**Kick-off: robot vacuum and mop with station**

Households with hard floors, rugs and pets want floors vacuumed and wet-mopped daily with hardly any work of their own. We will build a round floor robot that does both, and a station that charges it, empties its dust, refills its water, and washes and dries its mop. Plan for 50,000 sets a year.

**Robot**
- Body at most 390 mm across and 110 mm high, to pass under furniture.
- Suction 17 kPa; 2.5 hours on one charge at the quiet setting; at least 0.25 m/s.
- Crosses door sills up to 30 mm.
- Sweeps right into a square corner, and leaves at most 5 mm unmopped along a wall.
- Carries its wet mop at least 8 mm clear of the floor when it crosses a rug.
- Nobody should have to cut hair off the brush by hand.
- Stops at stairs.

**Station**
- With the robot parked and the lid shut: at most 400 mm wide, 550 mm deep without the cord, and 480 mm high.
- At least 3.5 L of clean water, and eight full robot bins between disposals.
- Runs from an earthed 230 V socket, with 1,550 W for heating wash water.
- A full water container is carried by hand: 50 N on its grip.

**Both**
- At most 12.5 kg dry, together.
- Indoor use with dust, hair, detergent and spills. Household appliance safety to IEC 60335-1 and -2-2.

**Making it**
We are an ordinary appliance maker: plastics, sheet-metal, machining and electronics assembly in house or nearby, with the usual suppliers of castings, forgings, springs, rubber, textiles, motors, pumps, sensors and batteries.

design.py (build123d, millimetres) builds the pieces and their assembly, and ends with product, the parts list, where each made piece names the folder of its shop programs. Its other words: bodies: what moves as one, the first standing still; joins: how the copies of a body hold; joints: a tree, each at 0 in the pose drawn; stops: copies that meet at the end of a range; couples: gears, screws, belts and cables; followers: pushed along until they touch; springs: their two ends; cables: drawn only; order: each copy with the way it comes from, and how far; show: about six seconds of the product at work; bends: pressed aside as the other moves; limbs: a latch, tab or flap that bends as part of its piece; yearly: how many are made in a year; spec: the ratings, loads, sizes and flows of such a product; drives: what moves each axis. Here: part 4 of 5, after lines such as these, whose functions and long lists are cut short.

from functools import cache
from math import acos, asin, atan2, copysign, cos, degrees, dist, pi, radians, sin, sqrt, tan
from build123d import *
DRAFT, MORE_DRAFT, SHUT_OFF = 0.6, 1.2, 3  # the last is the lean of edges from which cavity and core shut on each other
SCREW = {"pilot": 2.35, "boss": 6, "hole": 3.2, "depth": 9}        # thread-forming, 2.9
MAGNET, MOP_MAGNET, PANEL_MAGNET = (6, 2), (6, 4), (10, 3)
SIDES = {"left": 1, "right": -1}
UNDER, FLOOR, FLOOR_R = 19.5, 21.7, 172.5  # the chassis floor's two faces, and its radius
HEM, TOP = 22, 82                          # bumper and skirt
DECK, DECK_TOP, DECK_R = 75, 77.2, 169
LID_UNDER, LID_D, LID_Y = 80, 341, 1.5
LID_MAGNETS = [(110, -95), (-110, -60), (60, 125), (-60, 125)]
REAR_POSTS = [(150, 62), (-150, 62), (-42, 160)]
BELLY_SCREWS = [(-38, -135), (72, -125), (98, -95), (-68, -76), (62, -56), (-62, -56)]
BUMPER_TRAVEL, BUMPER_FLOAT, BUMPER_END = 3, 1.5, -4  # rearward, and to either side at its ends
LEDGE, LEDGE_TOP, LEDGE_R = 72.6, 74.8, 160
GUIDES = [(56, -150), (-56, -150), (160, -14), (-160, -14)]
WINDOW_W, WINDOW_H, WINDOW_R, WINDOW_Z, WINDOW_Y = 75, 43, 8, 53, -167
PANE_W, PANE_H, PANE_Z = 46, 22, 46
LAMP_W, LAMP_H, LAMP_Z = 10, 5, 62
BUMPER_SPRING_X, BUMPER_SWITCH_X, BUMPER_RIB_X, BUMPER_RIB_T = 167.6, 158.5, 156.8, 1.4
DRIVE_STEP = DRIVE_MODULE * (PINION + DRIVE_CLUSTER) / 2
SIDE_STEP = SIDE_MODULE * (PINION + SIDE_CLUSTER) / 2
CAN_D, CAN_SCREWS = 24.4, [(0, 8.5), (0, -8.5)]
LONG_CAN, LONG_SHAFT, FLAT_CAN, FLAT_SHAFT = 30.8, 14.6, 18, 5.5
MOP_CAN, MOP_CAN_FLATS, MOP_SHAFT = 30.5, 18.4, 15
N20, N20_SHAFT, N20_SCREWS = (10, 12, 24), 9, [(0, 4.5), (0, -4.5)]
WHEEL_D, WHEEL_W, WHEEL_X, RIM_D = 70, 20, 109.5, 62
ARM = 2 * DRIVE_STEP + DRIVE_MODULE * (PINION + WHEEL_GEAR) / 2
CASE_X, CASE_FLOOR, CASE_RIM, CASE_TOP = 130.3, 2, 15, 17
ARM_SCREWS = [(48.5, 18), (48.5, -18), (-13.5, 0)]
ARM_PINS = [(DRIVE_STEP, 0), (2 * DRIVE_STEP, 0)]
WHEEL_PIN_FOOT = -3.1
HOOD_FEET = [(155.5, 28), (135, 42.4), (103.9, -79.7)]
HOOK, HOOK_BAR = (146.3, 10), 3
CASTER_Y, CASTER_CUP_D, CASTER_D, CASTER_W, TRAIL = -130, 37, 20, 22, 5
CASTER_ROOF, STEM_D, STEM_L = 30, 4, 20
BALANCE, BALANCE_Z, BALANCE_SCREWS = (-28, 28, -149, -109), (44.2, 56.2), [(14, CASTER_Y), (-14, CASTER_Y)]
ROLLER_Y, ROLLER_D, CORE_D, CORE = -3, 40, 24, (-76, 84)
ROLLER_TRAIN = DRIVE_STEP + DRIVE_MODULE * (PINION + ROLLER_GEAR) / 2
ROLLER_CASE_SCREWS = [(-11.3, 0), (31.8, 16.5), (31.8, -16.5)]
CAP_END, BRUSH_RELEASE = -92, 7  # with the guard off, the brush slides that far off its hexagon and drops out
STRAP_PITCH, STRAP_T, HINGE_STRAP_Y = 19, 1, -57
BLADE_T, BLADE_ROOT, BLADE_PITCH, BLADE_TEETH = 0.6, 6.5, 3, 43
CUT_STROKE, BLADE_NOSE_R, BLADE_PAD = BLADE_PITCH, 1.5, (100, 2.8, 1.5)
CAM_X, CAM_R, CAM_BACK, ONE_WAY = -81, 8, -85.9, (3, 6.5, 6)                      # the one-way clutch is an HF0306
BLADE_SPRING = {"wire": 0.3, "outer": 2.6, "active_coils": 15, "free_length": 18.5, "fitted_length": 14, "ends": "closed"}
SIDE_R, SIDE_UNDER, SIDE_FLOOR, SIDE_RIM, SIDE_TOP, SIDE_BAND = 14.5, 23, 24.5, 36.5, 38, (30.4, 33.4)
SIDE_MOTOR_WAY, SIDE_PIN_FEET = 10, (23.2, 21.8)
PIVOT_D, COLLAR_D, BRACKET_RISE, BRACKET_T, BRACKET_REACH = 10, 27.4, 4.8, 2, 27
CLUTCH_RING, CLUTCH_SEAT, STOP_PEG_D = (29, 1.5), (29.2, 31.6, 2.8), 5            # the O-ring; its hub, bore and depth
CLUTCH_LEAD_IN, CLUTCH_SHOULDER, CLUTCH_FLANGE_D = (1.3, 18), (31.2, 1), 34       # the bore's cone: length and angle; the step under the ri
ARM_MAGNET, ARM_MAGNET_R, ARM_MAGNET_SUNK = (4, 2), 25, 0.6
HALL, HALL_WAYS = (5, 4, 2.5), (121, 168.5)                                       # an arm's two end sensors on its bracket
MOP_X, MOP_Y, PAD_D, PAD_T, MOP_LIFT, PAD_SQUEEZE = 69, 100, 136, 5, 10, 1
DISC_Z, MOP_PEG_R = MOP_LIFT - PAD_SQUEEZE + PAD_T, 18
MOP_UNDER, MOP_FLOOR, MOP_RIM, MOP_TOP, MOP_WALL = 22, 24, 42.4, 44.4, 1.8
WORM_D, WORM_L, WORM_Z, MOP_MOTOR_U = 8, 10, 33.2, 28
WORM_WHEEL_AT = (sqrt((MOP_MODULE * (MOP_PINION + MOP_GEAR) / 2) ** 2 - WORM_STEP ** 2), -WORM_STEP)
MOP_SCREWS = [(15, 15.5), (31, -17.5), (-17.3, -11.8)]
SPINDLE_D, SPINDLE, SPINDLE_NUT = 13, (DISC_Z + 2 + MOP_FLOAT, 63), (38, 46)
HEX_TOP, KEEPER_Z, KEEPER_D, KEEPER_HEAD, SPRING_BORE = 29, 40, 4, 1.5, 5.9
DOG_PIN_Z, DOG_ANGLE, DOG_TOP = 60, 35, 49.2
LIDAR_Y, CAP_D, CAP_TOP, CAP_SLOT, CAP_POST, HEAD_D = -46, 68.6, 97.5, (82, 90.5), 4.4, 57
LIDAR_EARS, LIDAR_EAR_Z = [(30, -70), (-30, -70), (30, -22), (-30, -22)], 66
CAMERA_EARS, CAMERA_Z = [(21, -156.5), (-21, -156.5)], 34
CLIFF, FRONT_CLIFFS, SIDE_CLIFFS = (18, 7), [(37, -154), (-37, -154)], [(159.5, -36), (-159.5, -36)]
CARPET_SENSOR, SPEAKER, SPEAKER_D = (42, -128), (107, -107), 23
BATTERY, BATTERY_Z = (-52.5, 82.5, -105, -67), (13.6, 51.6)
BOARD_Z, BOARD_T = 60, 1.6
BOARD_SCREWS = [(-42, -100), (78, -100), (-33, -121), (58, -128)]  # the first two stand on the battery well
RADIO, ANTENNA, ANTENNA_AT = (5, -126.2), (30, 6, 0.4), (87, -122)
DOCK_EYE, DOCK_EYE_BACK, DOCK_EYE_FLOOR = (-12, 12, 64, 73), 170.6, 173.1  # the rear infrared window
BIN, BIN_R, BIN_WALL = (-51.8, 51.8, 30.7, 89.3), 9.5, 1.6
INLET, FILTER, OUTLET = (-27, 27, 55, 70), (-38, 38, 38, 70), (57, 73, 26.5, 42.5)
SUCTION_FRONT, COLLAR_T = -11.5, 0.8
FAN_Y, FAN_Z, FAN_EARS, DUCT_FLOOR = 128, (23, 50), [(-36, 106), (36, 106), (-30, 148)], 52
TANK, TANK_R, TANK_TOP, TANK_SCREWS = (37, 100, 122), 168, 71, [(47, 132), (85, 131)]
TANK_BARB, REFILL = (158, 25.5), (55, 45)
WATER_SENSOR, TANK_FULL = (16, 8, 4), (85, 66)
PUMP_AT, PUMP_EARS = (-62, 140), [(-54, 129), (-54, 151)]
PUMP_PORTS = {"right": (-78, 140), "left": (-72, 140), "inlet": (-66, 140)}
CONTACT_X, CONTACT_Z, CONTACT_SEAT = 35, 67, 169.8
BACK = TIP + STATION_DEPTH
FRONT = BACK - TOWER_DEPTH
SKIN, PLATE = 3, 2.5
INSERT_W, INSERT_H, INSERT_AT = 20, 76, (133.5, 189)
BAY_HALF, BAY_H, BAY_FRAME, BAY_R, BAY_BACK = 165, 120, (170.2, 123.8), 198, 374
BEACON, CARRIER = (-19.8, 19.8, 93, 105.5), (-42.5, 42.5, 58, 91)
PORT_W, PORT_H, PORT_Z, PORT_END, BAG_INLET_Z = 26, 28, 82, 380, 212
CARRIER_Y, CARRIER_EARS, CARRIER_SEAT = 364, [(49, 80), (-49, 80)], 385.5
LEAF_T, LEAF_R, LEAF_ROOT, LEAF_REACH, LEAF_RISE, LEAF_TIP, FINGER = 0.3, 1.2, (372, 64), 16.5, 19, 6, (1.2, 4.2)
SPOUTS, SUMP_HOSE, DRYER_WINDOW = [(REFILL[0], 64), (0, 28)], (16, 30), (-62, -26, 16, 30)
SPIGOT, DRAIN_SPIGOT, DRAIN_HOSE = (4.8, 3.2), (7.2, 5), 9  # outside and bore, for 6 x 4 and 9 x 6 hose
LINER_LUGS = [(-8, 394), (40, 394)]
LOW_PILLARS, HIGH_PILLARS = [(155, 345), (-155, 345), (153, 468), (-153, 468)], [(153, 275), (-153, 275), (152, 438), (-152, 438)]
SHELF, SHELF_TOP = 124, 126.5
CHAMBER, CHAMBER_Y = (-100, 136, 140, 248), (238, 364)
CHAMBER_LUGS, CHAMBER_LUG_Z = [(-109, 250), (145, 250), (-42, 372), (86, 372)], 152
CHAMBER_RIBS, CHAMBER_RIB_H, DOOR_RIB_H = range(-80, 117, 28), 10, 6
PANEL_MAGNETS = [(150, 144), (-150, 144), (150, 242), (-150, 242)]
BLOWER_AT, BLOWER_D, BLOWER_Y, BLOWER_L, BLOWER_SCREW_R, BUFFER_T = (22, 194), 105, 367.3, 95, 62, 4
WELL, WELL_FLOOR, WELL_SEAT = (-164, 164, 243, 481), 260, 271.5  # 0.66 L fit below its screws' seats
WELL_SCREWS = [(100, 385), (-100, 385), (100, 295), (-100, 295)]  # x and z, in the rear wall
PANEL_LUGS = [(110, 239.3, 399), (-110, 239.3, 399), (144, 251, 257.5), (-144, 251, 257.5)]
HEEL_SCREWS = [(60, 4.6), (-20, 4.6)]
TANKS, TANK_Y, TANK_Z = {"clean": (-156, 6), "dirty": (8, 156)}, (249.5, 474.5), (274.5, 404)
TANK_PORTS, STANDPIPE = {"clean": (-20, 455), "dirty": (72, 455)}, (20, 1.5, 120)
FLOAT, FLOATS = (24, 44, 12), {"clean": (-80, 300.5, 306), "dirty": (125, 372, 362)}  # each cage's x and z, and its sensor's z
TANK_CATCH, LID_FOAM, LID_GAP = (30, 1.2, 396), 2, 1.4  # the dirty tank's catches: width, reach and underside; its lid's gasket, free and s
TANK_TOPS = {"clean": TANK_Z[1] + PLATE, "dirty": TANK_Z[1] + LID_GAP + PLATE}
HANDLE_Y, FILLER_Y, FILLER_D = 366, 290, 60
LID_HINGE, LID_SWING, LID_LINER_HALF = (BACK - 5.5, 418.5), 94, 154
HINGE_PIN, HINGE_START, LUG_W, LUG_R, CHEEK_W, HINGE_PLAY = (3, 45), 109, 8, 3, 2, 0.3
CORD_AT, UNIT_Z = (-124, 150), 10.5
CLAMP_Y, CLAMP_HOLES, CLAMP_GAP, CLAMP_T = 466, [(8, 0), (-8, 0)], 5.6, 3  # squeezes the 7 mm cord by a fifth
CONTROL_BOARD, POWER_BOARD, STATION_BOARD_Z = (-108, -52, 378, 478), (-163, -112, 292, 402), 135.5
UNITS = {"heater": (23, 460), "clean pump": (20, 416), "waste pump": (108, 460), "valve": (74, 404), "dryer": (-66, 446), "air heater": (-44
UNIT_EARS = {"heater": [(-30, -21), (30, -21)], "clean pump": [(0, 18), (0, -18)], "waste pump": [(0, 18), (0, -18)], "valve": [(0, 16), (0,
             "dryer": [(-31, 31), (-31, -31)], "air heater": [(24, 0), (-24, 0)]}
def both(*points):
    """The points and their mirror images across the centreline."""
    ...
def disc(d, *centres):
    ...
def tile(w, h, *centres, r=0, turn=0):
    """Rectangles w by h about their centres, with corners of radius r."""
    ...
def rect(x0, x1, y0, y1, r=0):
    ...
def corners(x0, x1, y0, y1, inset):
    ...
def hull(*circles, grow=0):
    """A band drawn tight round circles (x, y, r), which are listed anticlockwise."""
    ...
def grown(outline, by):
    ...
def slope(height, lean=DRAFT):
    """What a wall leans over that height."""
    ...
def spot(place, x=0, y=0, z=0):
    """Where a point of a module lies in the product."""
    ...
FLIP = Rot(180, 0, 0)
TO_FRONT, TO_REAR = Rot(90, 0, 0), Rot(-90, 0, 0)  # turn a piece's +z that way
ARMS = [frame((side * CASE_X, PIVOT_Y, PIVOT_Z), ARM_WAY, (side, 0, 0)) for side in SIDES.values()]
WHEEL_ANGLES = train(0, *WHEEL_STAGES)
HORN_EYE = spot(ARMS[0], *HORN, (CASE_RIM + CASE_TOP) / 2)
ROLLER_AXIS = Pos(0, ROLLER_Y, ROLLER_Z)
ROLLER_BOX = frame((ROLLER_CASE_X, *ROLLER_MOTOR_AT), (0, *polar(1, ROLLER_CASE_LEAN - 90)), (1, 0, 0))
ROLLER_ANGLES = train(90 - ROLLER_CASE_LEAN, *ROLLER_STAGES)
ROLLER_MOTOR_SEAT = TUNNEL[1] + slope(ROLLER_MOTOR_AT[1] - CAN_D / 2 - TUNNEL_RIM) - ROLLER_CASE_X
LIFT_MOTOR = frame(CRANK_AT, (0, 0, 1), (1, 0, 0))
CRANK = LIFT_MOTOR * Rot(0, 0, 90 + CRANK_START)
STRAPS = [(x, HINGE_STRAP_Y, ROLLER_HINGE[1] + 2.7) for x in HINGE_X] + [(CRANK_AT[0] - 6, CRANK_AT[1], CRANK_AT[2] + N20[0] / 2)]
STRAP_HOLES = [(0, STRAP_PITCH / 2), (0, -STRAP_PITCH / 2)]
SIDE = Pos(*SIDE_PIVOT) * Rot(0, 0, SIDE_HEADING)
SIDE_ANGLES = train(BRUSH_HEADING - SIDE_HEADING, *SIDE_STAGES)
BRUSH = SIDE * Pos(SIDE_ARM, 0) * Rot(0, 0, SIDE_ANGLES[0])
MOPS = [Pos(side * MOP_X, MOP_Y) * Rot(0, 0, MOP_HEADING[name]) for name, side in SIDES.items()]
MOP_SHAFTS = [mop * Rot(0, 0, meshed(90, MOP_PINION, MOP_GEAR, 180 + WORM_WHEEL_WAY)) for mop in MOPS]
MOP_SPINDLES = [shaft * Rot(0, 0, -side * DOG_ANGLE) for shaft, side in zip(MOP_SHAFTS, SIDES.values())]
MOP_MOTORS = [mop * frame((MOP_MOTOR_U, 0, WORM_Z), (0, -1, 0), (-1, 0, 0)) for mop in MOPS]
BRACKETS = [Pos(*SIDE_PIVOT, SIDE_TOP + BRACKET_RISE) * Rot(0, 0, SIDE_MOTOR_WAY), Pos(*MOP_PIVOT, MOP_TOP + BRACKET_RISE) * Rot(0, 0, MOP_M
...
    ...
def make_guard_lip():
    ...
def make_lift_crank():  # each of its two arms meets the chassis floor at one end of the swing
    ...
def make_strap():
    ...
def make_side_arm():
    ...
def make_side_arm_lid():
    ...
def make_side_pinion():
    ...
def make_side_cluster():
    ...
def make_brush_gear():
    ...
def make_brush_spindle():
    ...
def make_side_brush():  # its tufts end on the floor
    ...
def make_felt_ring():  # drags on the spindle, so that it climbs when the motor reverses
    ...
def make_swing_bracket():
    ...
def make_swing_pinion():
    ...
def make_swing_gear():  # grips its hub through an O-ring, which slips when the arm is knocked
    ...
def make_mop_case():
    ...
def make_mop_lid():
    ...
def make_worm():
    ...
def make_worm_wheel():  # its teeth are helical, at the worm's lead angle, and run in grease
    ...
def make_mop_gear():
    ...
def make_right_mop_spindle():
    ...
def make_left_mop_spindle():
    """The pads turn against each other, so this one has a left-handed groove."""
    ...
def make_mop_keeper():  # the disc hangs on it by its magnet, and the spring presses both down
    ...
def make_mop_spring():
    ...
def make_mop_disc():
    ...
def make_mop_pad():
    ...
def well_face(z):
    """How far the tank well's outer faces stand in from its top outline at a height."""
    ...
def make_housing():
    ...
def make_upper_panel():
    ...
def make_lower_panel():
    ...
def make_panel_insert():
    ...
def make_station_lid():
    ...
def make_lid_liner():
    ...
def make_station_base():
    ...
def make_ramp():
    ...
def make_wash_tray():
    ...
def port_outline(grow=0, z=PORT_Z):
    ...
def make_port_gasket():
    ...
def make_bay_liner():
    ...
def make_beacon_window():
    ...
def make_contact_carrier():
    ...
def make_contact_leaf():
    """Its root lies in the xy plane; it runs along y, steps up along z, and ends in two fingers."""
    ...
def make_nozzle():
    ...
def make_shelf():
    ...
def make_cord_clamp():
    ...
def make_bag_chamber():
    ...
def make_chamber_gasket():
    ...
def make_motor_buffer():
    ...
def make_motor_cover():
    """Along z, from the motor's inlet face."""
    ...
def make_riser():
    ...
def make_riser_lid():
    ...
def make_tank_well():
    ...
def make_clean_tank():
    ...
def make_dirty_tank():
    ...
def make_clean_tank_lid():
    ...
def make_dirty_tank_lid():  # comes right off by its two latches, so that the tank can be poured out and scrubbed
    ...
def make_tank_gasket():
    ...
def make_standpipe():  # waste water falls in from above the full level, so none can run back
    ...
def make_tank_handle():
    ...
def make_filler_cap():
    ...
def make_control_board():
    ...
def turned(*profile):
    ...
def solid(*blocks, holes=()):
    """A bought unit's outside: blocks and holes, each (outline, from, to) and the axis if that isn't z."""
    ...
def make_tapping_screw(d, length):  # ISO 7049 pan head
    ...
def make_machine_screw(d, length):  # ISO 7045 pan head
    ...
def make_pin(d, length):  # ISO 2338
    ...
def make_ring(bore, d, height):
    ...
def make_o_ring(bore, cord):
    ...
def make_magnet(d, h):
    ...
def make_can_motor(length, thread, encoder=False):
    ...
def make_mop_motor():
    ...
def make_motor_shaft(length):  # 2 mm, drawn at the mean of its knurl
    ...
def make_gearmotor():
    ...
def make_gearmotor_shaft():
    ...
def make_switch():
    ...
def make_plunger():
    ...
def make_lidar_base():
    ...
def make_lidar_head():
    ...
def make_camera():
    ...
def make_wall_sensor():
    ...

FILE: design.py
def make_cliff_sensor():
    return solid((tile(*CLIFF, r=3), 0, 10))


def make_block(w, h, thickness):
    return solid((tile(w, h, r=0.5), 0, thickness))


def make_dock_sensor():
    return solid((dock_eye_outline(-1.6), DOCK_EYE_FLOOR, DOCK_EYE_FLOOR - 7, "y"))


def make_puck(d, height):
    return solid((disc(d), 0, height))


def make_battery():
    x0, x1, y0, y1 = BATTERY
    return solid((rect(y0, y1, *BATTERY_Z, r=9), x0, x1, "x"))


def make_fan():
    ears = Sketch() + [hull((0, FAN_Y, 8), (*p, 4)) for p in FAN_EARS]
    return solid((disc(64, (0, FAN_Y)), *FAN_Z), (rect(-18, 18, FAN_Y, 171), 26, 48), (ears - disc(SCREW["hole"], *FAN_EARS), FLOOR + 8, FLOOR + 10),
                 holes=[(disc(30, (0, FAN_Y)), FAN_Z[1], FAN_Z[0] + 5), (rect(-16, 16, FAN_Y, 172), 28, 46)])


def make_drip_pump():
    x, y = PUMP_AT
    ears = tile(8, 30, (PUMP_EARS[0][0], y), r=3) - disc(SCREW["hole"], *PUMP_EARS)
    return solid((disc(16, (y, FLOOR + 9)), x - 20, x + 20, "x"), (ears, FLOOR + 8, FLOOR + 10), (disc(3, *PUMP_PORTS.values()), FLOOR + 9, FLOOR + 22))


def make_refill_valve():  # its funnel finds the station's nozzle
    return turned((1.7, 0), (3.6, 0), (4.3, 1.5), (4.3, 12.4), (3.6, 12.4), (1.7, 9.9))


def make_tank_valve():  # buttons into the tank's floor
    return turned((4.6, -1.5), (9, -1.5), (9, 0), (7, 0), (7, PLATE), (7.4, PLATE), (6.4, 6), (6.4, 16.5), (3.6, 16.5), (3.6, 1))


def make_filter():
    return solid((grown(on_bin(FILTER), 0.02), 0, -10))


def make_beacon():
    return solid((grown(rect(*BEACON, r=4), -1.9), BAY_BACK - 1.5, BAY_BACK + 6, "y"))


def make_blower():
    return turned((20, 0), (BLOWER_D / 2, 0), (BLOWER_D / 2, 36), (35, 38), (35, BLOWER_L), (0, BLOWER_L), (0, 12), (20, 12))


def make_bag():
    x0, x1, z0, z1 = CHAMBER
    inset = lambda by: rect(x0 + by, x1 - by, z0 + by, z1 - by, r=14 - by)
    front, back = FRONT + SKIN + DOOR_RIB_H + 0.3, CHAMBER_Y[1] - 9
    return solid((inset(4), front, back, "y"), holes=[(inset(5), front + 1, back - 2, "y"), (port_outline(1.4, BAG_INLET_Z), back - 2, back, "y")])


def make_power_supply():
    x0, x1, y0, y1 = POWER_BOARD
    sheet = rect(*POWER_BOARD) - disc(SCREW["hole"], *corners(*POWER_BOARD, 5))
    return solid((sheet, 0, BOARD_T), (rect(x0 + 2, x1 - 2, y0 + 10, y1 - 10, r=2), BOARD_T, 28))


def footed(name, foot, *blocks, holes=()):
    """A unit on a foot plate with its two screw holes."""
    ears = UNIT_EARS[name]
    return solid((Sketch() + [hull((0, 0, foot), (*p, 4)) for p in ears] - disc(SCREW["hole"], *ears), 0, 2), *blocks, holes=holes)


def make_water_heater():
    return footed("heater", 8, (disc(32, (0, 17)), -46, 46, "x"), (disc(SPIGOT[0], (-36, 0), (36, 0)), 17, 42))


def make_water_pump():
    return footed("clean pump", 6, (disc(27, (0, 14.5)), -31, 31, "x"), (disc(SPIGOT[0], (14, 0), (24, 0)), 14, 38))


def make_water_valve():
    return footed("valve", 6, (tile(36, 22, r=2), 2, 36), (disc(SPIGOT[0], (-6, 5), (6, 5), (0, -6)), 36, 45))


def make_dryer():
    x0, x1 = (x - UNITS["dryer"][0] for x in DRYER_WINDOW[:2])
    return footed("dryer", 8, (disc(72), 0, 26), (rect(x0 - 1, x1 + 1, -39, 0), 2, 24), holes=[(disc(44), 26, 4), (rect(x0 + 1, x1 - 1, -40, 0), 4, 22)])


def make_air_heater():
    return footed("air heater", 6, (rect(-20, 20, -12.4, 9.9), 2, 23), holes=[(tile(3, 14, *[(x, 12.5) for x in range(-15, 16, 5)]), -13, 10, "y")])


def make_cord_grip():
    return turned((3.5, -7), (4.7, -7), (5.6, -SKIN - 0.05), (5, -SKIN - 0.05), (5, 0), (7, 0), (7, 3), (5, 5), (4.2, 16), (3.5, 16))


def make_mains_plug():  # CEE 7/7
    return solid((disc(37, (0, 18.5)), 0, 18, "y"), (disc(20, (0, 18.5)), -30, 0, "y"), (disc(4.8, (9.5, 18.5), (-9.5, 18.5)), 18, 37, "y"))


# ---------------------------------------------------------------- where the copies lie


def on(points, z, turn=Rot(0, 0, 0)):
    return [Pos(*p, z) * turn for p in points]


def across(points, y, turn):
    return [Pos(x, y, z) * turn for x, z in points]


def gear(x, z, angle):
    return Pos(x, 0, z) * Rot(0, 0, angle)


TO_LEFT = Plane.YZ.location
WHEELS = [arm * Pos(ARM, 0, WHEEL_X - CASE_X) for arm in ARMS]
ROLLER_MOTOR = ROLLER_BOX * Pos(0, 0, ROLLER_MOTOR_SEAT)
DRIVE_PINIONS = [arm * gear(0, 2.3, WHEEL_ANGLES[3]) for arm in ARMS] + [ROLLER_BOX * gear(0, 10.6, ROLLER_ANGLES[2])]
DRIVE_CLUSTERS = [arm * gear(k * DRIVE_STEP, z, WHEEL_ANGLES[3 - k]) for arm in ARMS for k, z in ((1, 2.5), (2, 6.6))]
DRIVE_CLUSTERS += [ROLLER_BOX * gear(DRIVE_STEP, 14.4, ROLLER_ANGLES[1]) * FLIP]
SIDE_CLUSTERS = [SIDE * gear(k * SIDE_STEP, z, SIDE_ANGLES[3 - k]) * FLIP for k, z in ((1, 36.1), (2, 32.2))]
SIDE_MOTOR = SIDE * Pos(0, 0, SIDE_TOP) * FLIP

WORM_WHEELS = [mop * Pos(*WORM_WHEEL_AT) * Rot(0, 0, 90) for mop in MOPS]
GEAR_PINS = [ROLLER_BOX * Pos(DRIVE_STEP, 0, 0.9)] + [wheel * Pos(0, 0, 27.5) for wheel in WORM_WHEELS]
CASE_SCREWS = [arm * p for arm in ARMS for p in on(ARM_SCREWS, CASE_TOP)] + [ROLLER_BOX * p for p in on(ROLLER_CASE_SCREWS, CASE_TOP)]
CASE_SCREWS += [mop * p for mop in MOPS for p in on(MOP_SCREWS, MOP_TOP)]
GEARMOTORS, SWITCHES = SWING_MOTORS + [LIFT_MOTOR], BUMPER_SWITCHES + DROP_SWITCHES
WHEEL_SPRINGS = [Pos(side * HOOK[0], HOOK[1], HORN_EYE[2]) * TO_FRONT for side in SIDES.values()]
BUMPER_SPRINGS = across(both((BUMPER_SPRING_X, FLOOR + 2.6)), BUMPER_END, TO_REAR)
CUTTER_SPRING = ROLLER_AXIS * Pos(CORE[1] - 4 - BLADE_SPRING["fitted_length"], 0, BLADE_ROOT + BLADE_SPRING["outer"] / 2) * TO_LEFT
CASTER_AXLE = Pos(0, CASTER_Y + TRAIL, CASTER_D / 2) * TO_LEFT
MAGNETS = on(LID_MAGNETS, LID_UNDER - 2 * MAGNET[1]) + on(LID_MAGNETS, LID_UNDER - MAGNET[1])
SWING_GEARS = [bracket * Pos(0, 0, -BRACKET_RISE) for bracket in BRACKETS]
MODULE_SCREWS = on(FAN_EARS + PUMP_EARS, FLOOR + 10) + on(CAMERA_EARS, CAMERA_Z + 2) + [bracket * p for bracket in BRACKETS for p in on(BRACKET_SCREWS, BRACKET_T)]
BLOWER = Pos(BLOWER_AT[0], BLOWER_Y, BLOWER_AT[1]) * TO_REAR
UNIT = {name: Pos(*at, UNIT_Z) for name, at in UNITS.items()}
WALL_SCREWS = [Pos(x, y, z - PLATE) * FLIP for x, y, z in PANEL_LUGS] + across(WELL_SCREWS, BACK, TO_REAR)
CAGES = [Pos(x, TANK_Y[1] - PLATE - slope(TANK_Z[1] - z), z) * Rot(90 - DRAFT, 0, 0) for x, z, _ in FLOATS.values()]
LEVEL_SENSORS = [Pos(x, WELL[3] - well_face(z), z) * Rot(-90 - DRAFT, 0, 0) for x, _, z in FLOATS.values()]
TANK_EYE = Pos(TANK_FULL[0], TANK[2] + slope(TANK_TOP - TANK_FULL[1]), TANK_FULL[1]) * Rot(90 + DRAFT, 0, 0)
CLAMP = Pos(CORD_AT[0], CLAMP_Y, CORD_AT[1] + CLAMP_GAP / 2)
ARM_MAGNETS = [SIDE * Pos(*SIDE_MAGNET, SIDE_TOP - ARM_MAGNET_SUNK), MOPS[1] * Pos(*MOP_ARM_MAGNET, MOP_TOP - ARM_MAGNET_SUNK)]
END_SENSORS = [bracket * Rot(0, 0, a) * Pos(ARM_MAGNET_R, 0, BRACKET_T / 2) for bracket in BRACKETS for a in HALL_WAYS]
MOP_SPRINGS = [p * Pos(0, 0, KEEPER_Z + KEEPER_HEAD) for p in MOP_SPINDLES]
ANTENNA_PLACE = Pos(*ANTENNA_AT, DECK) * Rot(0, 0, 35) * FLIP
PLUG = Pos(CORD_AT[0] + 90, BACK + 75)


if __name__ == "__main__":
    screw, short_screw, small_screw = make_tapping_screw(2.9, 9.5), make_tapping_screw(2.9, 8), make_tapping_screw(2.2, 6.5)
    long_screw = make_tapping_screw(2.9, 19)
    assembly = Compound(children=[
        # station
        Location() * make_station_base(),  # Station base-1
        Location() * make_ramp(),  # Ramp-1
        Location() * make_wash_tray(),  # Wash tray-1
        Location() * make_bay_liner(),  # Bay liner-1
        PORT_FACE * make_port_gasket(),  # Port gasket-1
        Location() * make_beacon_window(),  # Beacon window-1
        Location() * make_beacon(),  # Beacon-1
        Location() * make_contact_carrier(),  # Contact carrier-1
        *[p * make_contact_leaf() for p in across(both((CONTACT_X, LEAF_ROOT[1])), LEAF_ROOT[0] + LEAF_T, TO_FRONT)],  # Contact leaf
        *[p * small_screw for p in across(both((CONTACT_X, LEAF_ROOT[1])), LEAF_ROOT[0] + LEAF_T, TO_REAR)],  # Leaf screw
        *[p * screw for p in across(CARRIER_EARS, CARRIER_SEAT + 2, TO_REAR)],  # Carrier screw
        *[p * make_nozzle() for p in across(SPOUTS, BAY_BACK + PLATE, TO_FRONT)],  # Nozzle
        UNIT["heater"] * make_water_heater(),  # Water heater-1
        *[UNIT[name] * make_water_pump() for name in ("clean pump", "waste pump")],  # Water pump
        UNIT["valve"] * make_water_valve(),  # Water valve-1
        UNIT["dryer"] * make_dryer(),  # Dryer fan-1
        UNIT["air heater"] * make_air_heater(),  # Air heater-1
        *[p * screw for p in on(UNIT_SCREWS, UNIT_Z + 2) + on(LINER_LUGS, UNIT_Z + PLATE)],  # Base screw
        Location() * make_shelf(),  # Shelf-1
        *[p * screw for p in on(LOW_PILLARS, SHELF_TOP)],  # Shelf screw
        Location() * make_bag_chamber(),  # Bag chamber-1
        *[p * screw for p in on(CHAMBER_LUGS, CHAMBER_LUG_Z + PLATE)],  # Chamber screw
        Pos(0, CHAMBER_Y[0], 0) * TO_FRONT * make_chamber_gasket(),  # Chamber gasket-1
        Location() * make_bag(),  # Dust bag-1
        Pos(BLOWER_AT[0], CHAMBER_Y[1] - PLATE, BLOWER_AT[1]) * TO_FRONT * make_puck(80, 6),  # Motor filter-1
        BLOWER * make_blower(),  # Emptying motor-1
        *[BLOWER * Pos(0, 0, z) * make_motor_buffer() for z in (CHAMBER_Y[1] - BLOWER_Y, BLOWER_L - 0.7)],  # Motor buffer
        BLOWER * make_motor_cover(),  # Motor cover-1
        *[p * screw for p in across(BLOWER_SCREWS, CHAMBER_Y[1] + 9 + PLATE, TO_REAR)],  # Motor cover screw
        Location() * make_riser(),  # Riser-1
        Location() * make_riser_lid(),  # Riser lid-1
        Pos(0, 0, STATION_BOARD_Z) * make_control_board(),  # Control board-1
        Pos(0, 0, STATION_BOARD_Z) * make_power_supply(),  # Power supply-1
        *[p * screw for p in on(STATION_BOARD_SCREWS, STATION_BOARD_Z + BOARD_T)],  # Station board screw
        Location() * make_tank_well(),  # Tank well-1
        *[p * long_screw for p in on(HIGH_PILLARS, WELL_SEAT)],  # Well screw
        *[p * make_puck(14, 6) for p in LEVEL_SENSORS],  # Level sensor
        *[p * make_block(*WATER_SENSOR) for p in (TRAY_EYE, TANK_EYE)],  # Water sensor
        CLAMP * make_cord_clamp(),  # Cord clamp-1
        *[CLAMP * p * screw for p in on(CLAMP_HOLES, CLAMP_T)],  # Clamp screw
        Location() * make_housing(),  # Housing-1
        Pos(CORD_AT[0], BACK, CORD_AT[1]) * TO_REAR * make_cord_grip(),  # Cord grip-1
        PLUG * make_mains_plug(),  # Mains plug-1
        *[p * screw for p in across(HEEL_SCREWS, BACK, TO_REAR)],  # Heel screw
        Location() * make_upper_panel(),  # Upper panel-1
        *[p * screw for p in WALL_SCREWS],  # Wall screw
        Location() * make_lower_panel(),  # Lower panel-1
        Pos(INSERT_AT[0], FRONT + SKIN / 2, INSERT_AT[1]) * TO_FRONT * make_panel_insert(),  # Panel insert-1
        *[p * make_magnet(*PANEL_MAGNET) for turn in (TO_REAR, TO_FRONT) for p in across(PANEL_MAGNETS, CHAMBER_Y[0], turn)],  # Panel magnet
        Location() * make_station_lid(),  # Station lid-1
        Location() * make_lid_liner(),  # Lid liner-1
        *[Pos(side * LID_CHEEKS[2] - HINGE_PIN[1] / 2, *LID_HINGE) * TO_LEFT * make_pin(*HINGE_PIN) for side in SIDES.values()],  # Hinge pin
        Location() * make_clean_tank(),  # Clean tank-1
        Location() * make_dirty_tank(),  # Dirty tank-1
        Location() * make_clean_tank_lid(),  # Clean tank lid-1
        Location() * make_dirty_tank_lid(),  # Dirty tank lid-1
        *[Pos(x, HANDLE_Y, z) * make_tank_handle() for x, z in zip(TANK_MIDDLES, TANK_TOPS.values())],  # Tank handle
        Pos(TANK_MIDDLES[0], FILLER_Y, TANK_TOPS["clean"]) * make_filler_cap(),  # Filler cap-1
        Pos(0, 0, TANK_Z[1] + LID_GAP - LID_FOAM) * make_tank_gasket(),  # Tank gasket-1
        Pos(*TANK_PORTS["dirty"], TANK_Z[0] + PLATE) * make_standpipe(),  # Standpipe-1
        *[p * make_tank_valve() for p in on(TANK_PORTS.values(), TANK_Z[0])],  # Tank valve
        *[p * make_block(*FLOAT) for p in CAGES],  # Float
        # robot body
        Location() * make_chassis(),  # Chassis-1
        Location() * make_balance_bar(),  # Balance bar-1
        *[p * long_screw for p in on(BALANCE_SCREWS, BALANCE_Z[1])],  # Balance screw
        Location() * make_bottom_cover(),  # Bottom cover-1
        *[p * screw for p in on(BELLY_SCREWS, UNDER - 2, FLIP)],  # Belly screw
        Location() * make_upper_shell(),  # Upper shell-1
        *[p * screw for p in on(GUIDES + REAR_POSTS, DECK_TOP)],  # Deck screw
        Location() * make_top_cover(),  # Top cover-1
        *[p * make_magnet(*MAGNET) for p in MAGNETS],  # Magnet
        Location() * make_key_pad(),  # Key pad-1
        *[p * make_contact_stud() for p in across(both((CONTACT_X, CONTACT_Z)), CONTACT_SEAT, TO_REAR)],  # Contact stud
        Location() * make_dock_window(),  # Dock window-1
        Location() * make_dock_sensor(),  # Dock sensor-1
        ANTENNA_PLACE * make_block(*ANTENNA),  # Antenna-1
        Location() * make_bumper(),  # Bumper-1
        Location() * make_bezel(),  # Bezel-1
        Pos(0, WINDOW_Y + 0.5, PANE_Z) * TO_FRONT * make_camera_pane(),  # Camera pane-1
        Pos(0, WINDOW_Y + 0.5, LAMP_Z) * TO_FRONT * make_lamp_lens(),  # Lamp lens-1
        WALL_EYE * make_wall_pane(),  # Wall pane-1
        WALL_EYE * make_wall_sensor(),  # Wall sensor-1
        *[p * make_bumper_spring() for p in BUMPER_SPRINGS],  # Bumper spring
        *[p * make_switch() for p in SWITCHES],  # Switch
        *[p * make_plunger() for p in SWITCHES],  # Plunger
        Pos(0, LIDAR_Y) * make_lidar_cap(),  # Lidar cap-1
        *[p * small_screw for p in on(CAP_SCREWS, DECK, FLIP)],  # Cap screw
        Pos(0, LIDAR_Y) * make_lidar_base(),  # Lidar base-1
        Pos(0, LIDAR_Y) * make_lidar_head(),  # Lidar head-1
        *[p * screw for p in on(LIDAR_EARS, LIDAR_EAR_Z - 2, FLIP)],  # Lidar screw
        Location() * make_camera(),  # Camera-1
        *[p * make_cliff_sensor() for p in on(FRONT_CLIFFS, FLOOR) + on(SIDE_CLIFFS, FLOOR, Rot(0, 0, 90))],  # Cliff sensor
        Pos(*CARPET_SENSOR, FLOOR) * make_puck(10, 9),  # Carpet sensor-1
        Pos(*SPEAKER, FLOOR) * make_puck(SPEAKER_D, 6),  # Speaker-1
        Location() * make_battery(),  # Battery-1
        Pos(0, 0, BOARD_Z) * make_main_board(),  # Main board-1
        *[p * short_screw for p in on(BOARD_SCREWS, BOARD_Z + BOARD_T)],  # Board screw
        *[p * screw for p in MODULE_SCREWS],  # Module screw
        # air and water
        Location() * make_bin(),  # Bin-1
        Location() * make_bin_lid(),  # Bin lid-1
        BIN_FACES["inlet"] * make_inlet_gasket(),  # Inlet gasket-1
        BIN_FACES["inlet"] * Pos(0, 0, -BIN_WALL - 0.5) * make_inlet_flap(),  # Inlet flap-1
        BIN_FACES["outlet"] * make_outlet_gasket(),  # Outlet gasket-1
        BIN_FACES["outlet"] * make_bin_flap(),  # Bin flap-1
        BIN_FACES["filter"] * make_filter(),  # Filter-1
        BIN_FACES["filter"] * make_filter_gasket(),  # Filter gasket-1
        Location() * make_suction_duct(),  # Suction duct-1
        Pos(0, 0, DUCT_FLOOR - COLLAR_T) * make_suction_collar(),  # Suction collar-1
        Location() * make_fan(),  # Suction fan-1
        Pos(0, FAN_Y, FAN_Z[1]) * make_fan_gasket(),  # Fan gasket-1
        Location() * make_fan_duct(),  # Fan duct-1
        Location() * make_dust_duct(),  # Dust duct-1
        Location() * make_water_tank(),  # Water tank-1
        Location() * make_water_tank_lid(),  # Water tank lid-1
        Pos(REFILL[0], 149, REFILL[1]) * TO_REAR * make_refill_valve(),  # Refill valve-1
        Location() * make_drip_pump(),  # Drip pump-1
        *[p * screw for p in on(TANK_SCREWS + both(*HOOD_FEET), UNDER, FLIP)],  # Floor screw
        # wheels and caster
        *[arm * make_wheel_case() for arm in ARMS],  # Wheel case
        ARMS[0] * make_left_wheel_lid(),  # Left wheel lid-1
        ARMS[1] * make_right_wheel_lid(),  # Right wheel lid-1
        *[arm * make_can_motor(LONG_CAN, 3, encoder=True) for arm in ARMS],  # Wheel motor
        *[arm * make_motor_shaft(LONG_SHAFT) for arm in ARMS],  # Wheel motor shaft
        *[box * p * make_machine_screw(3, 5) for box in ARMS + [ROLLER_BOX] for p in on(CAN_SCREWS, CASE_FLOOR)],  # Motor screw
        *[p * make_drive_pinion() for p in DRIVE_PINIONS],  # Drive pinion
        *[p * make_drive_cluster() for p in DRIVE_CLUSTERS],  # Drive cluster
        *[arm * p * make_pin(2, 20) for arm in ARMS for p in on(ARM_PINS, WHEEL_PIN_FOOT)],  # Wheel pin
        *[p * make_pin(2, 16) for p in GEAR_PINS],  # Gear pin
        *[p * make_bush() for p in [arm * Pos(ARM, 0) for arm in ARMS] + [ROLLER_BOX * Pos(ROLLER_TRAIN, 0)]],  # Bush
        *[arm * Pos(ARM, 0) * make_wheel_gear() for arm in ARMS],  # Wheel gear
        *[p * small_screw for p in CASE_SCREWS],  # Case screw
        *[wheel * make_wheel_hub() for wheel in WHEELS],  # Wheel hub
        *[wheel * make_tyre() for wheel in WHEELS],  # Tyre
        *[wheel * Pos(0, 0, 4.8) * FLIP * screw for wheel in WHEELS],  # Hub screw
        *[p * make_wheel_spring() for p in WHEEL_SPRINGS],  # Wheel spring
        Location() * make_left_hood(),  # Left hood-1
        Location() * make_right_hood(),  # Right hood-1
        Pos(0, CASTER_Y) * make_caster_cup(),  # Caster cup-1
        CASTER_AXLE * make_caster_roller(),  # Caster roller-1
        CASTER_AXLE * Pos(0, 0, -15) * make_pin(3, 30),  # Caster axle-1
        Pos(0, CASTER_Y, CASTER_ROOF + 12.2) * make_caster_stem(),  # Caster stem-1
        # main roller
        Location() * make_roller_housing(),  # Roller housing-1
        ROLLER_BOX * make_roller_gear_lid(),  # Roller gear lid-1
        ROLLER_MOTOR * make_can_motor(LONG_CAN, 3),  # Roller motor-1
        ROLLER_MOTOR * make_motor_shaft(LONG_SHAFT),  # Roller motor shaft-1
        ROLLER_BOX * gear(ROLLER_TRAIN, 0, ROLLER_ANGLES[0]) * make_roller_gear(),  # Roller gear-1
        ROLLER_AXIS * make_roller_core(),  # Roller core-1
        ROLLER_AXIS * make_roller_plug(),  # Roller plug-1
        ROLLER_AXIS * TO_LEFT * make_roller_vanes(),  # Roller vanes-1
        ROLLER_AXIS * TO_FRONT * make_fixed_blade(),  # Fixed blade-1
        ROLLER_AXIS * Pos(0, -BLADE_T - 1, BLADE_ROOT + BLADE_PAD[1] / 2) * TO_REAR * make_blade_pad(),  # Blade pad-1
        ROLLER_AXIS * Pos(0, BLADE_T, 0) * TO_FRONT * make_sliding_blade(),  # Sliding blade-1
        CUTTER_SPRING * make_blade_spring(),  # Blade spring-1
        ROLLER_AXIS * Pos(CAP_END, 0, 0) * TO_LEFT * make_pin(3, 16),  # Roller pin-1
        ROLLER_AXIS * make_cutter_cam(),  # Cutter cam-1
        ROLLER_AXIS * Pos(CAM_BACK, 0, 0) * TO_LEFT * make_ring(ONE_WAY[0] + 0.05, *ONE_WAY[1:]),  # One-way clutch-1
        ROLLER_AXIS * Pos(CORE[0] - 3.6, 0, 0) * TO_LEFT * make_ring(3, 4.3, 3),  # Bearing inner ring-1
        ROLLER_AXIS * Pos(CORE[0] - 3.6, 0, 0) * TO_LEFT * make_ring(4.4, 7, 3),  # Bearing outer ring-1
        ROLLER_AXIS * make_roller_end_cap(),  # Roller end cap-1
        Location() * make_roller_guard(),  # Roller guard-1
        Pos(-1, ROLLER_Y + 18.75, 2.6) * TO_FRONT * make_guard_lip(),  # Guard lip-1
        CRANK * make_lift_crank(),  # Lift crank-1
        *[Pos(*p) * make_strap() for p in STRAPS],  # Strap
        *[Pos(*strap) * p * short_screw for strap in STRAPS for p in on(STRAP_HOLES, STRAP_T)],  # Strap screw
        # side brush
        SIDE * make_side_arm(),  # Side arm-1
        SIDE * make_side_arm_lid(),  # Side arm lid-1
        SIDE_MOTOR * make_can_motor(FLAT_CAN, 2),  # Side motor-1
        SIDE_MOTOR * make_motor_shaft(FLAT_SHAFT),  # Side motor shaft-1
        *[SIDE * p * make_machine_screw(2, 4) for p in on(CAN_SCREWS, SIDE_RIM, FLIP)],  # Side motor screw
        SIDE * gear(0, SIDE_TOP - FLAT_SHAFT, SIDE_ANGLES[3]) * make_side_pinion(),  # Side pinion-1
        *[p * make_side_cluster() for p in SIDE_CLUSTERS],  # Side cluster
        *[SIDE * Pos(k * SIDE_STEP, 0, z) * make_pin(2, 14) for k, z in enumerate(SIDE_PIN_FEET, 1)],  # Side pin
        BRUSH * make_brush_gear(),  # Brush gear-1
        BRUSH * make_brush_spindle(),  # Brush spindle-1
        BRUSH * Pos(0, 0, SIDE_RIM - 4) * make_felt_ring(),  # Felt ring-1
        BRUSH * make_side_brush(),  # Side brush-1
        BRUSH * Pos(0, 0, 13.4) * FLIP * small_screw,  # Brush screw-1
        # swing and lift drives: side arm, mop, roller
        *[p * make_swing_bracket() for p in BRACKETS],  # Swing bracket
        *[p * make_gearmotor() for p in GEARMOTORS],  # Gearmotor
        *[p * make_gearmotor_shaft() for p in SWING_SHAFTS + [CRANK]],  # Gearmotor shaft
        *[motor * p * make_machine_screw(1.6, 4) for motor in SWING_MOTORS for p in on(N20_SCREWS, BRACKET_T)],  # Gearmotor screw
        *[p * Pos(0, 0, BRACKET_T + BRACKET_RISE - 3) * make_swing_pinion() for p in SWING_SHAFTS],  # Swing pinion

        *[p * make_swing_gear() for p in SWING_GEARS],  # Swing gear
        *[p * Pos(0, 0, (CLUTCH_SHOULDER[1] + CLUTCH_SEAT[2]) / 2) * make_o_ring(*CLUTCH_RING) for p in SWING_GEARS],  # Clutch ring
        *[p * make_magnet(*ARM_MAGNET) for p in ARM_MAGNETS],  # Arm magnet
        *[p * make_block(*HALL) for p in END_SENSORS],  # End sensor
        # mops
        *[mop * make_mop_case() for mop in MOPS],  # Mop case
        *[mop * make_mop_lid() for mop in MOPS],  # Mop lid
        *[MOPS[0] * p * small_screw for p in on(MOP_SCREWS, UNDER, FLIP)],  # Mop case screw
        *[p * make_mop_motor() for p in MOP_MOTORS],  # Mop motor
        *[p * make_motor_shaft(MOP_SHAFT) for p in MOP_MOTORS],  # Mop motor shaft
        *[p * gear(0, MOP_SHAFT - WORM_L, -5) * make_worm() for p in MOP_MOTORS],  # Worm
        *[p * make_worm_wheel() for p in WORM_WHEELS],  # Worm wheel
        *[p * make_mop_gear() for p in MOP_SHAFTS],  # Mop gear
        *[mop * Pos(0, 0, MOP_FLOOR) * make_ring(SPINDLE_D - 0.2, 18.1, 3) for mop in MOPS],  # Lip seal
        MOP_SPINDLES[0] * make_left_mop_spindle(),  # Left mop spindle-1
        MOP_SPINDLES[1] * make_right_mop_spindle(),  # Right mop spindle-1
        *[p * Pos(-4.7, 0, DOG_PIN_Z) * TO_LEFT * make_pin(2, 12) for p in MOP_SPINDLES],  # Dog pin
        *[p * Pos(0, 0, KEEPER_Z) * make_mop_keeper() for p in MOP_SPINDLES],  # Mop keeper
        *[p * make_mop_spring() for p in MOP_SPRINGS],  # Mop spring
        *[p * make_mop_disc() for p in MOP_SPINDLES],  # Mop disc
        *[p * Pos(0, 0, HEX_TOP - MOP_MAGNET[1]) * make_magnet(*MOP_MAGNET) for p in MOP_SPINDLES],  # Mop magnet
        *[p * Pos(0, 0, DISC_Z - PAD_T) * make_mop_pad() for p in MOP_SPINDLES],  # Mop pad
    ])


# ---------------------------------------------------------------- the product


def n(name, *numbers):
    """The names of a piece's copies: those numbered, or the first."""
    return [f"{name}-{k}" for k in numbers or (1,)]


def first(name, count):
    return n(name, *range(1, count + 1))


def nth(name, size, k):
    """The copies that belong to the k-th module, if each has `size` of them."""
    return n(name, *range(size * k + 1, size * (k + 1) + 1))


def one(*names):
    return [f"{name}-1" for name in names]


def made(material, finish, *names, **more):
    return {name: {"folder": name.lower().replace(" ", "_"), "material": material, "finish": finish, **more} for name in names}


def standard(size, *names):
    return {name: {"bought": size} for name in names}


def unit(name, what, grams, finish="black plastic", material="ABS", **more):
    return {name: {"bought": what, "grams": grams, "finish": finish, "material": material, **more}}


def knurled_pin(name, d, length):
    return unit(name, f"knurled pin {d} x {length}", round(0.0062 * d * d * length, 1), "stainless steel", "stainless steel 304")


def motor(name, what, grams, d=0, pitch=0, holes=(), depth=3.5):
    threads = [{"male": False, "d": d, "pitch": pitch, "from": [*p, 0], "to": [*p, -depth]} for p in holes]
    return unit(name, what, grams, "zinc steel", "steel", threads=threads) | unit(name + " shaft", what, 0.5, "steel", "steel")


WHITE, BLACK, GREY, NATURAL = "#dedbdc plastic", "#1b1b1d plastic", "#bdbbbb plastic", "#eeeade plastic"
LIDAR, MICROSWITCH = "triangulation lidar 5 V 2 W, 330 rpm, with motor, belt and encoder", "microswitch 30 V 0.1 A, 2 mm travel"
PIECES = {
    **made("ABS", WHITE, "Upper shell", "Top cover", "Bumper", "Lidar cap", "Ramp", "Upper panel", "Lower panel", "Station lid", "Lid liner", "Tank handle"),
    **made("ABS V0", WHITE, "Housing", "Station base", "Bay liner", "Shelf", "Bag chamber", "Tank well", "Contact carrier", "Cord clamp"),
    **made("ABS V0", GREY, "Motor cover"),
    **made("PA6", GREY, "Side arm", "Side arm lid"),
    **made("ABS", GREY, "Riser", "Riser lid", "Nozzle", "Clean tank lid", "Dirty tank lid", "Bin lid", "Mop disc"),
    **made("ABS", BLACK, "Chassis", "Bottom cover", "Bezel", "Swing bracket", "Left hood", "Right hood", "Wheel hub", "Roller housing",
           "Roller gear lid", "Roller core", "Roller plug", "Roller guard", "Suction duct", "Fan duct", "Dust duct", "Water tank", "Water tank lid"),
    **made("PC", "clear", "Bin", "Clean tank", "Dirty tank", "Standpipe"),
    **made("PC", "#77757a plastic", "Camera pane", "Wall pane", "Lamp lens"),
    **made("PC", BLACK, "Beacon window", "Dock window"),
    **made("PC", "#e6e4e1 plastic", "Panel insert"),
    **made("PP", GREY, "Wash tray"),
    **made("acetal (POM)", NATURAL, "Drive cluster", "Side cluster", "Worm wheel", "Lift crank", "Left mop spindle", "Right mop spindle", "Cutter cam"),
    **made("acetal (POM)", BLACK, "Brush gear", "Swing gear", "Caster roller", "Wheel case", "Left wheel lid", "Right wheel lid", "Mop case", "Mop lid"),
    **made("PA6", NATURAL, "Drive pinion", "Side pinion", "Wheel gear", "Roller gear", "Mop gear", "Brush spindle"),
    **made("PA6", BLACK, "Caster cup", "Roller end cap"),
    **made("TPE", "black rubber", "Tyre", "Roller vanes"),
    **made("TPU", "black rubber", "Side brush"),
    **made("TPE", "light grey rubber", "Key pad", "Filler cap"),
    **made("rubber EPDM", "black rubber", "Motor buffer", "Bin flap", "Inlet flap", "Guard lip", "Suction collar"),
    **made("foam", "dark grey foam", "Fan gasket", "Inlet gasket", "Outlet gasket", "Filter gasket", "Chamber gasket", "Tank gasket", "Blade pad"),
    **made("foam", "light grey foam", "Port gasket"),
    **made("felt", "grey felt", "Felt ring"),
    **made("fabric", "light grey fabric", "Mop pad"),
    **made("brass C360", "brass", "Worm"),
    **made("brass C260", "nickel", "Contact stud"),
    **made("phosphor bronze", "nickel", "Contact leaf", flexible=True),
    **made("sintered bronze", "bronze", "Bush"),
    **made("alloy steel 42CrMo4", "steel", "Swing pinion"),
    **made("mild steel S235", "zinc steel", "Balance bar"),
    **made("cold-heading steel C10C", "nickel", "Mop keeper"),
    **made("stainless steel 304", "stainless steel", "Caster stem", "Strap", "Bumper spring", "Blade spring", "Wheel spring", "Mop spring"),
    **made("stainless spring steel 301", "stainless steel", "Fixed blade", "Sliding blade"),
    **made("FR4", "green", "Main board", "Control board"),
    **standard("TAPPING 2.9x9.5", "Carrier screw", "Base screw", "Shelf screw", "Chamber screw", "Motor cover screw", "Station board screw", "Clamp screw", "Heel screw",
               "Wall screw", "Belly screw", "Deck screw", "Lidar screw", "Module screw", "Floor screw", "Hub screw"),
    **standard("TAPPING 2.9x8", "Board screw", "Strap screw"), **standard("TAPPING 2.9x19", "Balance screw", "Well screw"),
    **standard("TAPPING 2.2x6.5", "Leaf screw", "Cap screw", "Case screw", "Brush screw", "Mop case screw"),
    # the motors' screws have a thread-locking patch
    **standard("ISO7045 M3x5", "Motor screw"), **standard("ISO7045 M2x4", "Side motor screw"), **standard("ISO7045 M1.6x4", "Gearmotor screw"),
    **standard("ISO2338 2x14", "Side pin"), **standard("ISO2338 2x16", "Gear pin"), **standard("ISO2338 2x20", "Wheel pin"),
    **standard("MAGNET 4x2", "Arm magnet"), **standard("MAGNET 6x2", "Magnet"), **standard("MAGNET 6x4", "Mop magnet"), **standard("MAGNET 10x3", "Panel magnet"),
    **standard("BEARING 683", "Bearing inner ring", "Bearing outer ring"), **standard("ORING 29x1.5", "Clutch ring"),
    **knurled_pin("Hinge pin", *HINGE_PIN), **knurled_pin("Caster axle", 3, 30), **knurled_pin("Dog pin", 2, 12),
    **unit("Roller pin", "hardened stainless dowel pin 3 x 16, ISO 8734", 0.9, "stainless steel", "stainless steel 420"),
    **unit("One-way clutch", "roller clutch HF0306-KF-R with knurled cup, 3 x 6.5 x 6", 1, "steel", "steel"),
    **unit("Lip seal", "shaft lip seal 13 x 18 x 3", 0.5, "black rubber", "rubber NBR"),
    **motor("Wheel motor", "DC motor 370, 12 V 6 W, 4800 rpm, with knurled shaft and Hall encoder", 60, 3, 0.5, CAN_SCREWS),
    **motor("Roller motor", "DC motor 370, 14.4 V 18 W, 12200 rpm, with knurled shaft", 58, 3, 0.5, CAN_SCREWS),
    **motor("Side motor", "DC motor 310, 12 V 2 W, 6000 rpm, with knurled shaft", 28, 2, 0.4, CAN_SCREWS),
    **motor("Mop motor", "DC motor FK-280, 12 V 9 W, 10600 rpm, with knurled shaft", 46),
    **motor("Gearmotor", "DC gear motor N20, 12 V 1 W, 298:1, 50 rpm", 10, 1.6, 0.35, N20_SCREWS, 2.5),
    **unit("Switch", MICROSWITCH, 1), **unit("Plunger", MICROSWITCH, 0.05, "red plastic"),
    **unit("Lidar base", LIDAR, 110), **unit("Lidar head", LIDAR, 55),
    **unit("Camera", "camera module 5 V 1 W with lamp, line laser and recognition processor", 14),
    **unit("Dock sensor", "infrared docking sensor 3.3 V: left and right receiver 38 kHz, and an emitter", 2),
    **unit("End sensor", "Hall switch 3.3 V, potted", 0.2),
    **unit("Water sensor", "capacitive water level sensor 3.3 V, potted", 1),
    **unit("Antenna", "adhesive antenna 2.4 GHz with U.FL lead", 0.5),
    **unit("Wall sensor", "infrared wall sensor 3.3 V", 3),
    **unit("Cliff sensor", "infrared cliff sensor 3.3 V", 2),
    **unit("Carpet sensor", "ultrasonic carpet sensor 300 kHz 5 V", 2, "aluminium"),
    **unit("Speaker", "speaker 8 ohm 1 W", 6),
    **unit("Battery", "lithium-ion pack 14.4 V 5200 mAh, 4S2P, with protection, thermistor and keyed socket", 400, "blue plastic"),
    **unit("Suction fan", "brushless suction fan 14.4 V 65 W 17 kPa, with driver", 150),
    **unit("Filter", "pleated HEPA filter 76 x 32 x 10 in an ABS frame with a soft rim", 10, "white paper"),
    **unit("Drip pump", "peristaltic pump 5 V 0.8 W, one inlet and two outlets", 22),
    **unit("Refill valve", "duckbill check valve 8 mm", 0.6, "grey rubber", "silicone"),
    **unit("Beacon", "infrared docking beacon 3.3 V: left and right emitter 20 mA, and a receiver 38 kHz", 3),
    **unit("Water heater", "flow heater 230 V 1550 W with thermistor, thermostat and thermal fuse, on a PPS bracket", 190, "aluminium", "aluminium"),
    **unit("Water pump", "diaphragm pump 20 V 6 W, 1 L/min", 85),
    **unit("Water valve", "double solenoid valve 20 V 3 W, one inlet and two outlets, both normally closed", 70),
    **unit("Dryer fan", "radial fan 20 V 4 W", 75),
    **unit("Air heater", "PTC air heater 20 V 35 W with thermostat and thermal fuse, in a PPS frame", 35, "aluminium", "aluminium"),
    **unit("Emptying motor", "vacuum motor 230 V 600 W with thermal cut-out, double insulated", 950, "zinc steel", "steel"),
    **unit("Motor filter", "open-cell filter disc 80 x 6", 1, "dark grey foam", "foam"),
    **unit("Dust bag", "fleece dust bag 2.5 L with collar", 25, "white fabric", "fabric"),
    **unit("Power supply", "power supply 230 V to 20 V 80 W with fuse 10 A, earth stud and two load relays", 210, "grey plastic"),
    **unit("Cord grip", "strain relief bush for a 7 mm cord", 2, "white rubber", "TPE"),
    **unit("Mains plug", "CEE 7/7 plug 250 V 16 A", 45, "white plastic", "PVC"),
    **unit("Tank valve", "self-closing tank valve 14 mm", 3, "grey rubber", "silicone"),
    **unit("Float", "caged float with magnet", 6, "white plastic"),
    **unit("Level sensor", "Hall level sensor 3.3 V", 2),
}

BODIES, JOINS, JOINTS, STOPS, COUPLES, FOLLOWERS, DRIVES, SPRINGS = {"station": []}, [], [], [], [], [], [], []
X, Y, Z = [1, 0, 0], [0, 1, 0], [0, 0, 1]
UP, DOWN, AHEAD, BEHIND, LEFT, RIGHT = Z, [0, 0, -1], [0, -1, 0], Y, X, [-1, 0, 0]


def joint(name, parent, copies, at, axis, kind="hinge", **more):
    """A body and the joint that carries it, under one name."""
    BODIES[name] = copies
    JOINTS.append({"name": name, "type": kind, "on": parent, "moves": name, "at": list(at), "axis": list(axis), **more})


def join(how, host, *copies):
    JOINS.extend([copy, host, how] for copy in copies)


def geared(follower, driver, ratio, *between):
    COUPLES.append({"follows": follower, "drive": driver, "ratio": ratio, "between": list(between)})


def stop(name, at, *between):
    STOPS.append({"joint": name, "at": at, "between": list(between)})


def follow(name, toward, *between):
    FOLLOWERS.append({"joint": name, "between": list(between), "toward": toward})


def drive(name, by, k, rated, peak, speed, **more):
    DRIVES.append({"joint": name, "by": [f"{by}-{k}", f"{by} shaft-{k}"], "rated": rated, "peak": peak, "speed": speed, **more})


def spring(copy, place, sizes, start, end):
    SPRINGS.append({"copy": copy, "from": [start, list(spot(place))], "to": [end, list(spot(place, z=sizes["fitted_length"]))]})


def put(copies, way=UP, travel=110, **more):
    return {"put": copies, "from": way, "travel": travel, **more}


def via(copies, *moves):
    return {"put": copies, "path": [list(move) for move in moves]}


def group(name, *steps):
    return {"group": name, "steps": list(steps)}


def stack(*batches, way=UP, travel=110):
    """Several steps from one side."""
    return [put(n(batch) if isinstance(batch, str) and batch[0] != "@" else [batch] if isinstance(batch, str) else batch, way, travel) for batch in batches]


# Station
joint("lid", "station", one("Station lid", "Lid liner") + first("Hinge pin", 2), (0, *LID_HINGE), RIGHT, range=[0, LID_SWING], holds_by="hand")
stop("lid", 0, "Station lid-1", "Housing-1")
stop("lid", LID_SWING, "Station lid-1", "Tank well-1")
join("weld", "Station lid-1", "Lid liner-1")
join("press", "Station lid-1", *first("Hinge pin", 2))
join("rests", "Station base-1", "Ramp-1", "Wash tray-1")
join("glue", "Bay liner-1", "Beacon window-1", "Port gasket-1", "Riser lid-1", *first("Nozzle", 2))
join("glue", "Beacon window-1", "Beacon-1")
join("weld", "Riser-1", "Riser lid-1")
join("glue", "Bag chamber-1", "Chamber gasket-1", "Motor buffer-1", "Riser lid-1", *first("Panel magnet", 4))
join("press", "Bag chamber-1", "Dust bag-1", "Motor filter-1")
join("glue", "Motor cover-1", "Motor buffer-2")
join("glue", "Lower panel-1", "Panel insert-1", *nth("Panel magnet", 4, 1))
join("glue", "Tank well-1", *first("Level sensor", 2))
join("glue", "Station base-1", "Water sensor-1")
join("snap", "Housing-1", "Cord grip-1")
for k in range(4):
    join("magnet", f"Panel magnet-{1 + k}", f"Panel magnet-{5 + k}")
for k, tank in enumerate(("Clean tank", "Dirty tank"), 1):
    join("rests", "Tank well-1", f"{tank}-1")
    join("weld", f"{tank} lid-1", f"Tank handle-{k}")
    join("snap", f"{tank}-1", f"Tank valve-{k}")
    join("glue", f"{tank}-1", f"Float-{k}")
join("weld", "Clean tank-1", "Clean tank lid-1")
join("press", "Clean tank lid-1", "Filler cap-1")
join("snap", "Dirty tank-1", "Dirty tank lid-1")
join("glue", "Dirty tank lid-1", "Tank gasket-1")
join("glue", "Dirty tank-1", "Standpipe-1")

joint("travel", "station",
      one("Chassis", "Balance bar", "Bottom cover", "Upper shell", "Top cover", "Key pad", "Lidar cap", "Lidar base", "Camera", "Carpet sensor", "Speaker", "Battery", "Main board", "Bin",
          "Bin lid", "Bin flap", "Filter", "Inlet gasket", "Outlet gasket", "Filter gasket", "Suction duct", "Suction collar", "Suction fan", "Fan gasket", "Fan duct", "Dust duct",
          "Water tank", "Water tank lid", "Refill valve", "Drip pump", "Left hood", "Right hood", "Inlet flap", "Dock window", "Dock sensor", "Antenna") + n("Water sensor", 2)
      + [copy for name, count in {"Belly screw": 6, "Deck screw": 7, "Magnet": 8, "Contact stud": 2, "Switch": 4, "Cap screw": 3, "Lidar screw": 4, "Cliff sensor": 4, "Board screw": 4,
                                  "Module screw": 11, "Floor screw": 8, "Strap": 3, "Strap screw": 6, "Swing bracket": 2, "Gearmotor": 3, "Gearmotor screw": 4, "Mop case screw": 3,
                                  "Balance screw": 2, "Bumper spring": 2, "Wheel spring": 2, "End sensor": 4}.items() for copy in first(name, count)],
      (0, 0, 0), AHEAD, "slide", range=[0, 400], loose=True)
join("glue", "Upper shell-1", "Key pad-1", "Dock window-1", "Antenna-1", *n("Magnet", 1, 2, 3, 4))
join("glue", "Dock window-1", "Dock sensor-1")
join("glue", "Top cover-1", *n("Magnet", 5, 6, 7, 8))
for k in range(4):
    join("magnet", f"Magnet-{1 + k}", f"Magnet-{5 + k}")
join("press", "Upper shell-1", *first("Contact stud", 2))
join("weld", "Upper shell-1", "Suction duct-1", "Fan duct-1", "Dust duct-1")
join("glue", "Suction duct-1", "Suction collar-1")
join("glue", "Chassis-1", "Carpet sensor-1", "Speaker-1", *first("Cliff sensor", 4), *first("Switch", 2))
join("rests", "Chassis-1", "Bin-1")
join("snap", "Bin-1", "Bin lid-1")
join("press", "Bin-1", "Filter-1")
join("glue", "Bin-1", "Inlet gasket-1", "Outlet gasket-1")
join("glue", "Filter-1", "Filter gasket-1")
join("glue", "Bin-1", "Bin flap-1", "Inlet flap-1")  # each along one edge
# The station's suction lays the bin flap back, as a ramp into the duct. The inlet flap keeps the dust in when the fan stands.
FLAP_SWING = 55
LIMBS = [{"name": name, "of": f"{name.capitalize()}-1", "box": [[-40, root - DECK - reach * (way < 0), -1], [40, root - DECK + reach * (way > 0), 2]],
          "at": list(spot(BIN_FACES[face], 0, root - DECK, out)), "axis": axis, "range": [0, FLAP_SWING]}
         for name, face, root, reach, way, out, axis in (("bin flap", "outlet", OUTLET[2], 30, 1, 1, Y), ("inlet flap", "inlet", INLET[3], 30, -1, -BIN_WALL - 0.5, X))]
join("glue", "Suction fan-1", "Fan gasket-1")
join("weld", "Water tank-1", "Water tank lid-1")
join("press", "Water tank-1", "Refill valve-1")
join("glue", "Water tank-1", "Water sensor-2")
joint("lidar", "travel", one("Lidar head"), (0, LIDAR_Y, TOP), Z)
DRIVES.append({"joint": "lidar", "by": one("Lidar base", "Lidar head"), "rated": 0.005, "peak": 0.015, "speed": 1980})
joint("bumper", "travel", one("Bumper", "Bezel", "Camera pane", "Lamp lens", "Wall pane", "Wall sensor"), (0, GUIDES[0][1], LEDGE), Y, "slide", range=[0, BUMPER_TRAVEL])
for at in (0, BUMPER_TRAVEL):
    stop("bumper", at, "Bumper-1", "Chassis-1")
join("glue", "Bumper-1", "Bezel-1", "Wall pane-1")
join("glue", "Bezel-1", "Camera pane-1", "Lamp lens-1")
join("glue", "Wall pane-1", "Wall sensor-1")
joint("caster swivel", "travel", one("Caster cup", "Caster axle", "Caster stem"), (0, CASTER_Y, CASTER_ROOF), Z)
joint("caster", "caster swivel", one("Caster roller"), spot(CASTER_AXLE), X)
join("press", "Caster cup-1", "Caster axle-1", "Caster stem-1")

# Wheel modules, 60.5:1, and the switches of bumper and suspension
WHEEL_STEPS = []
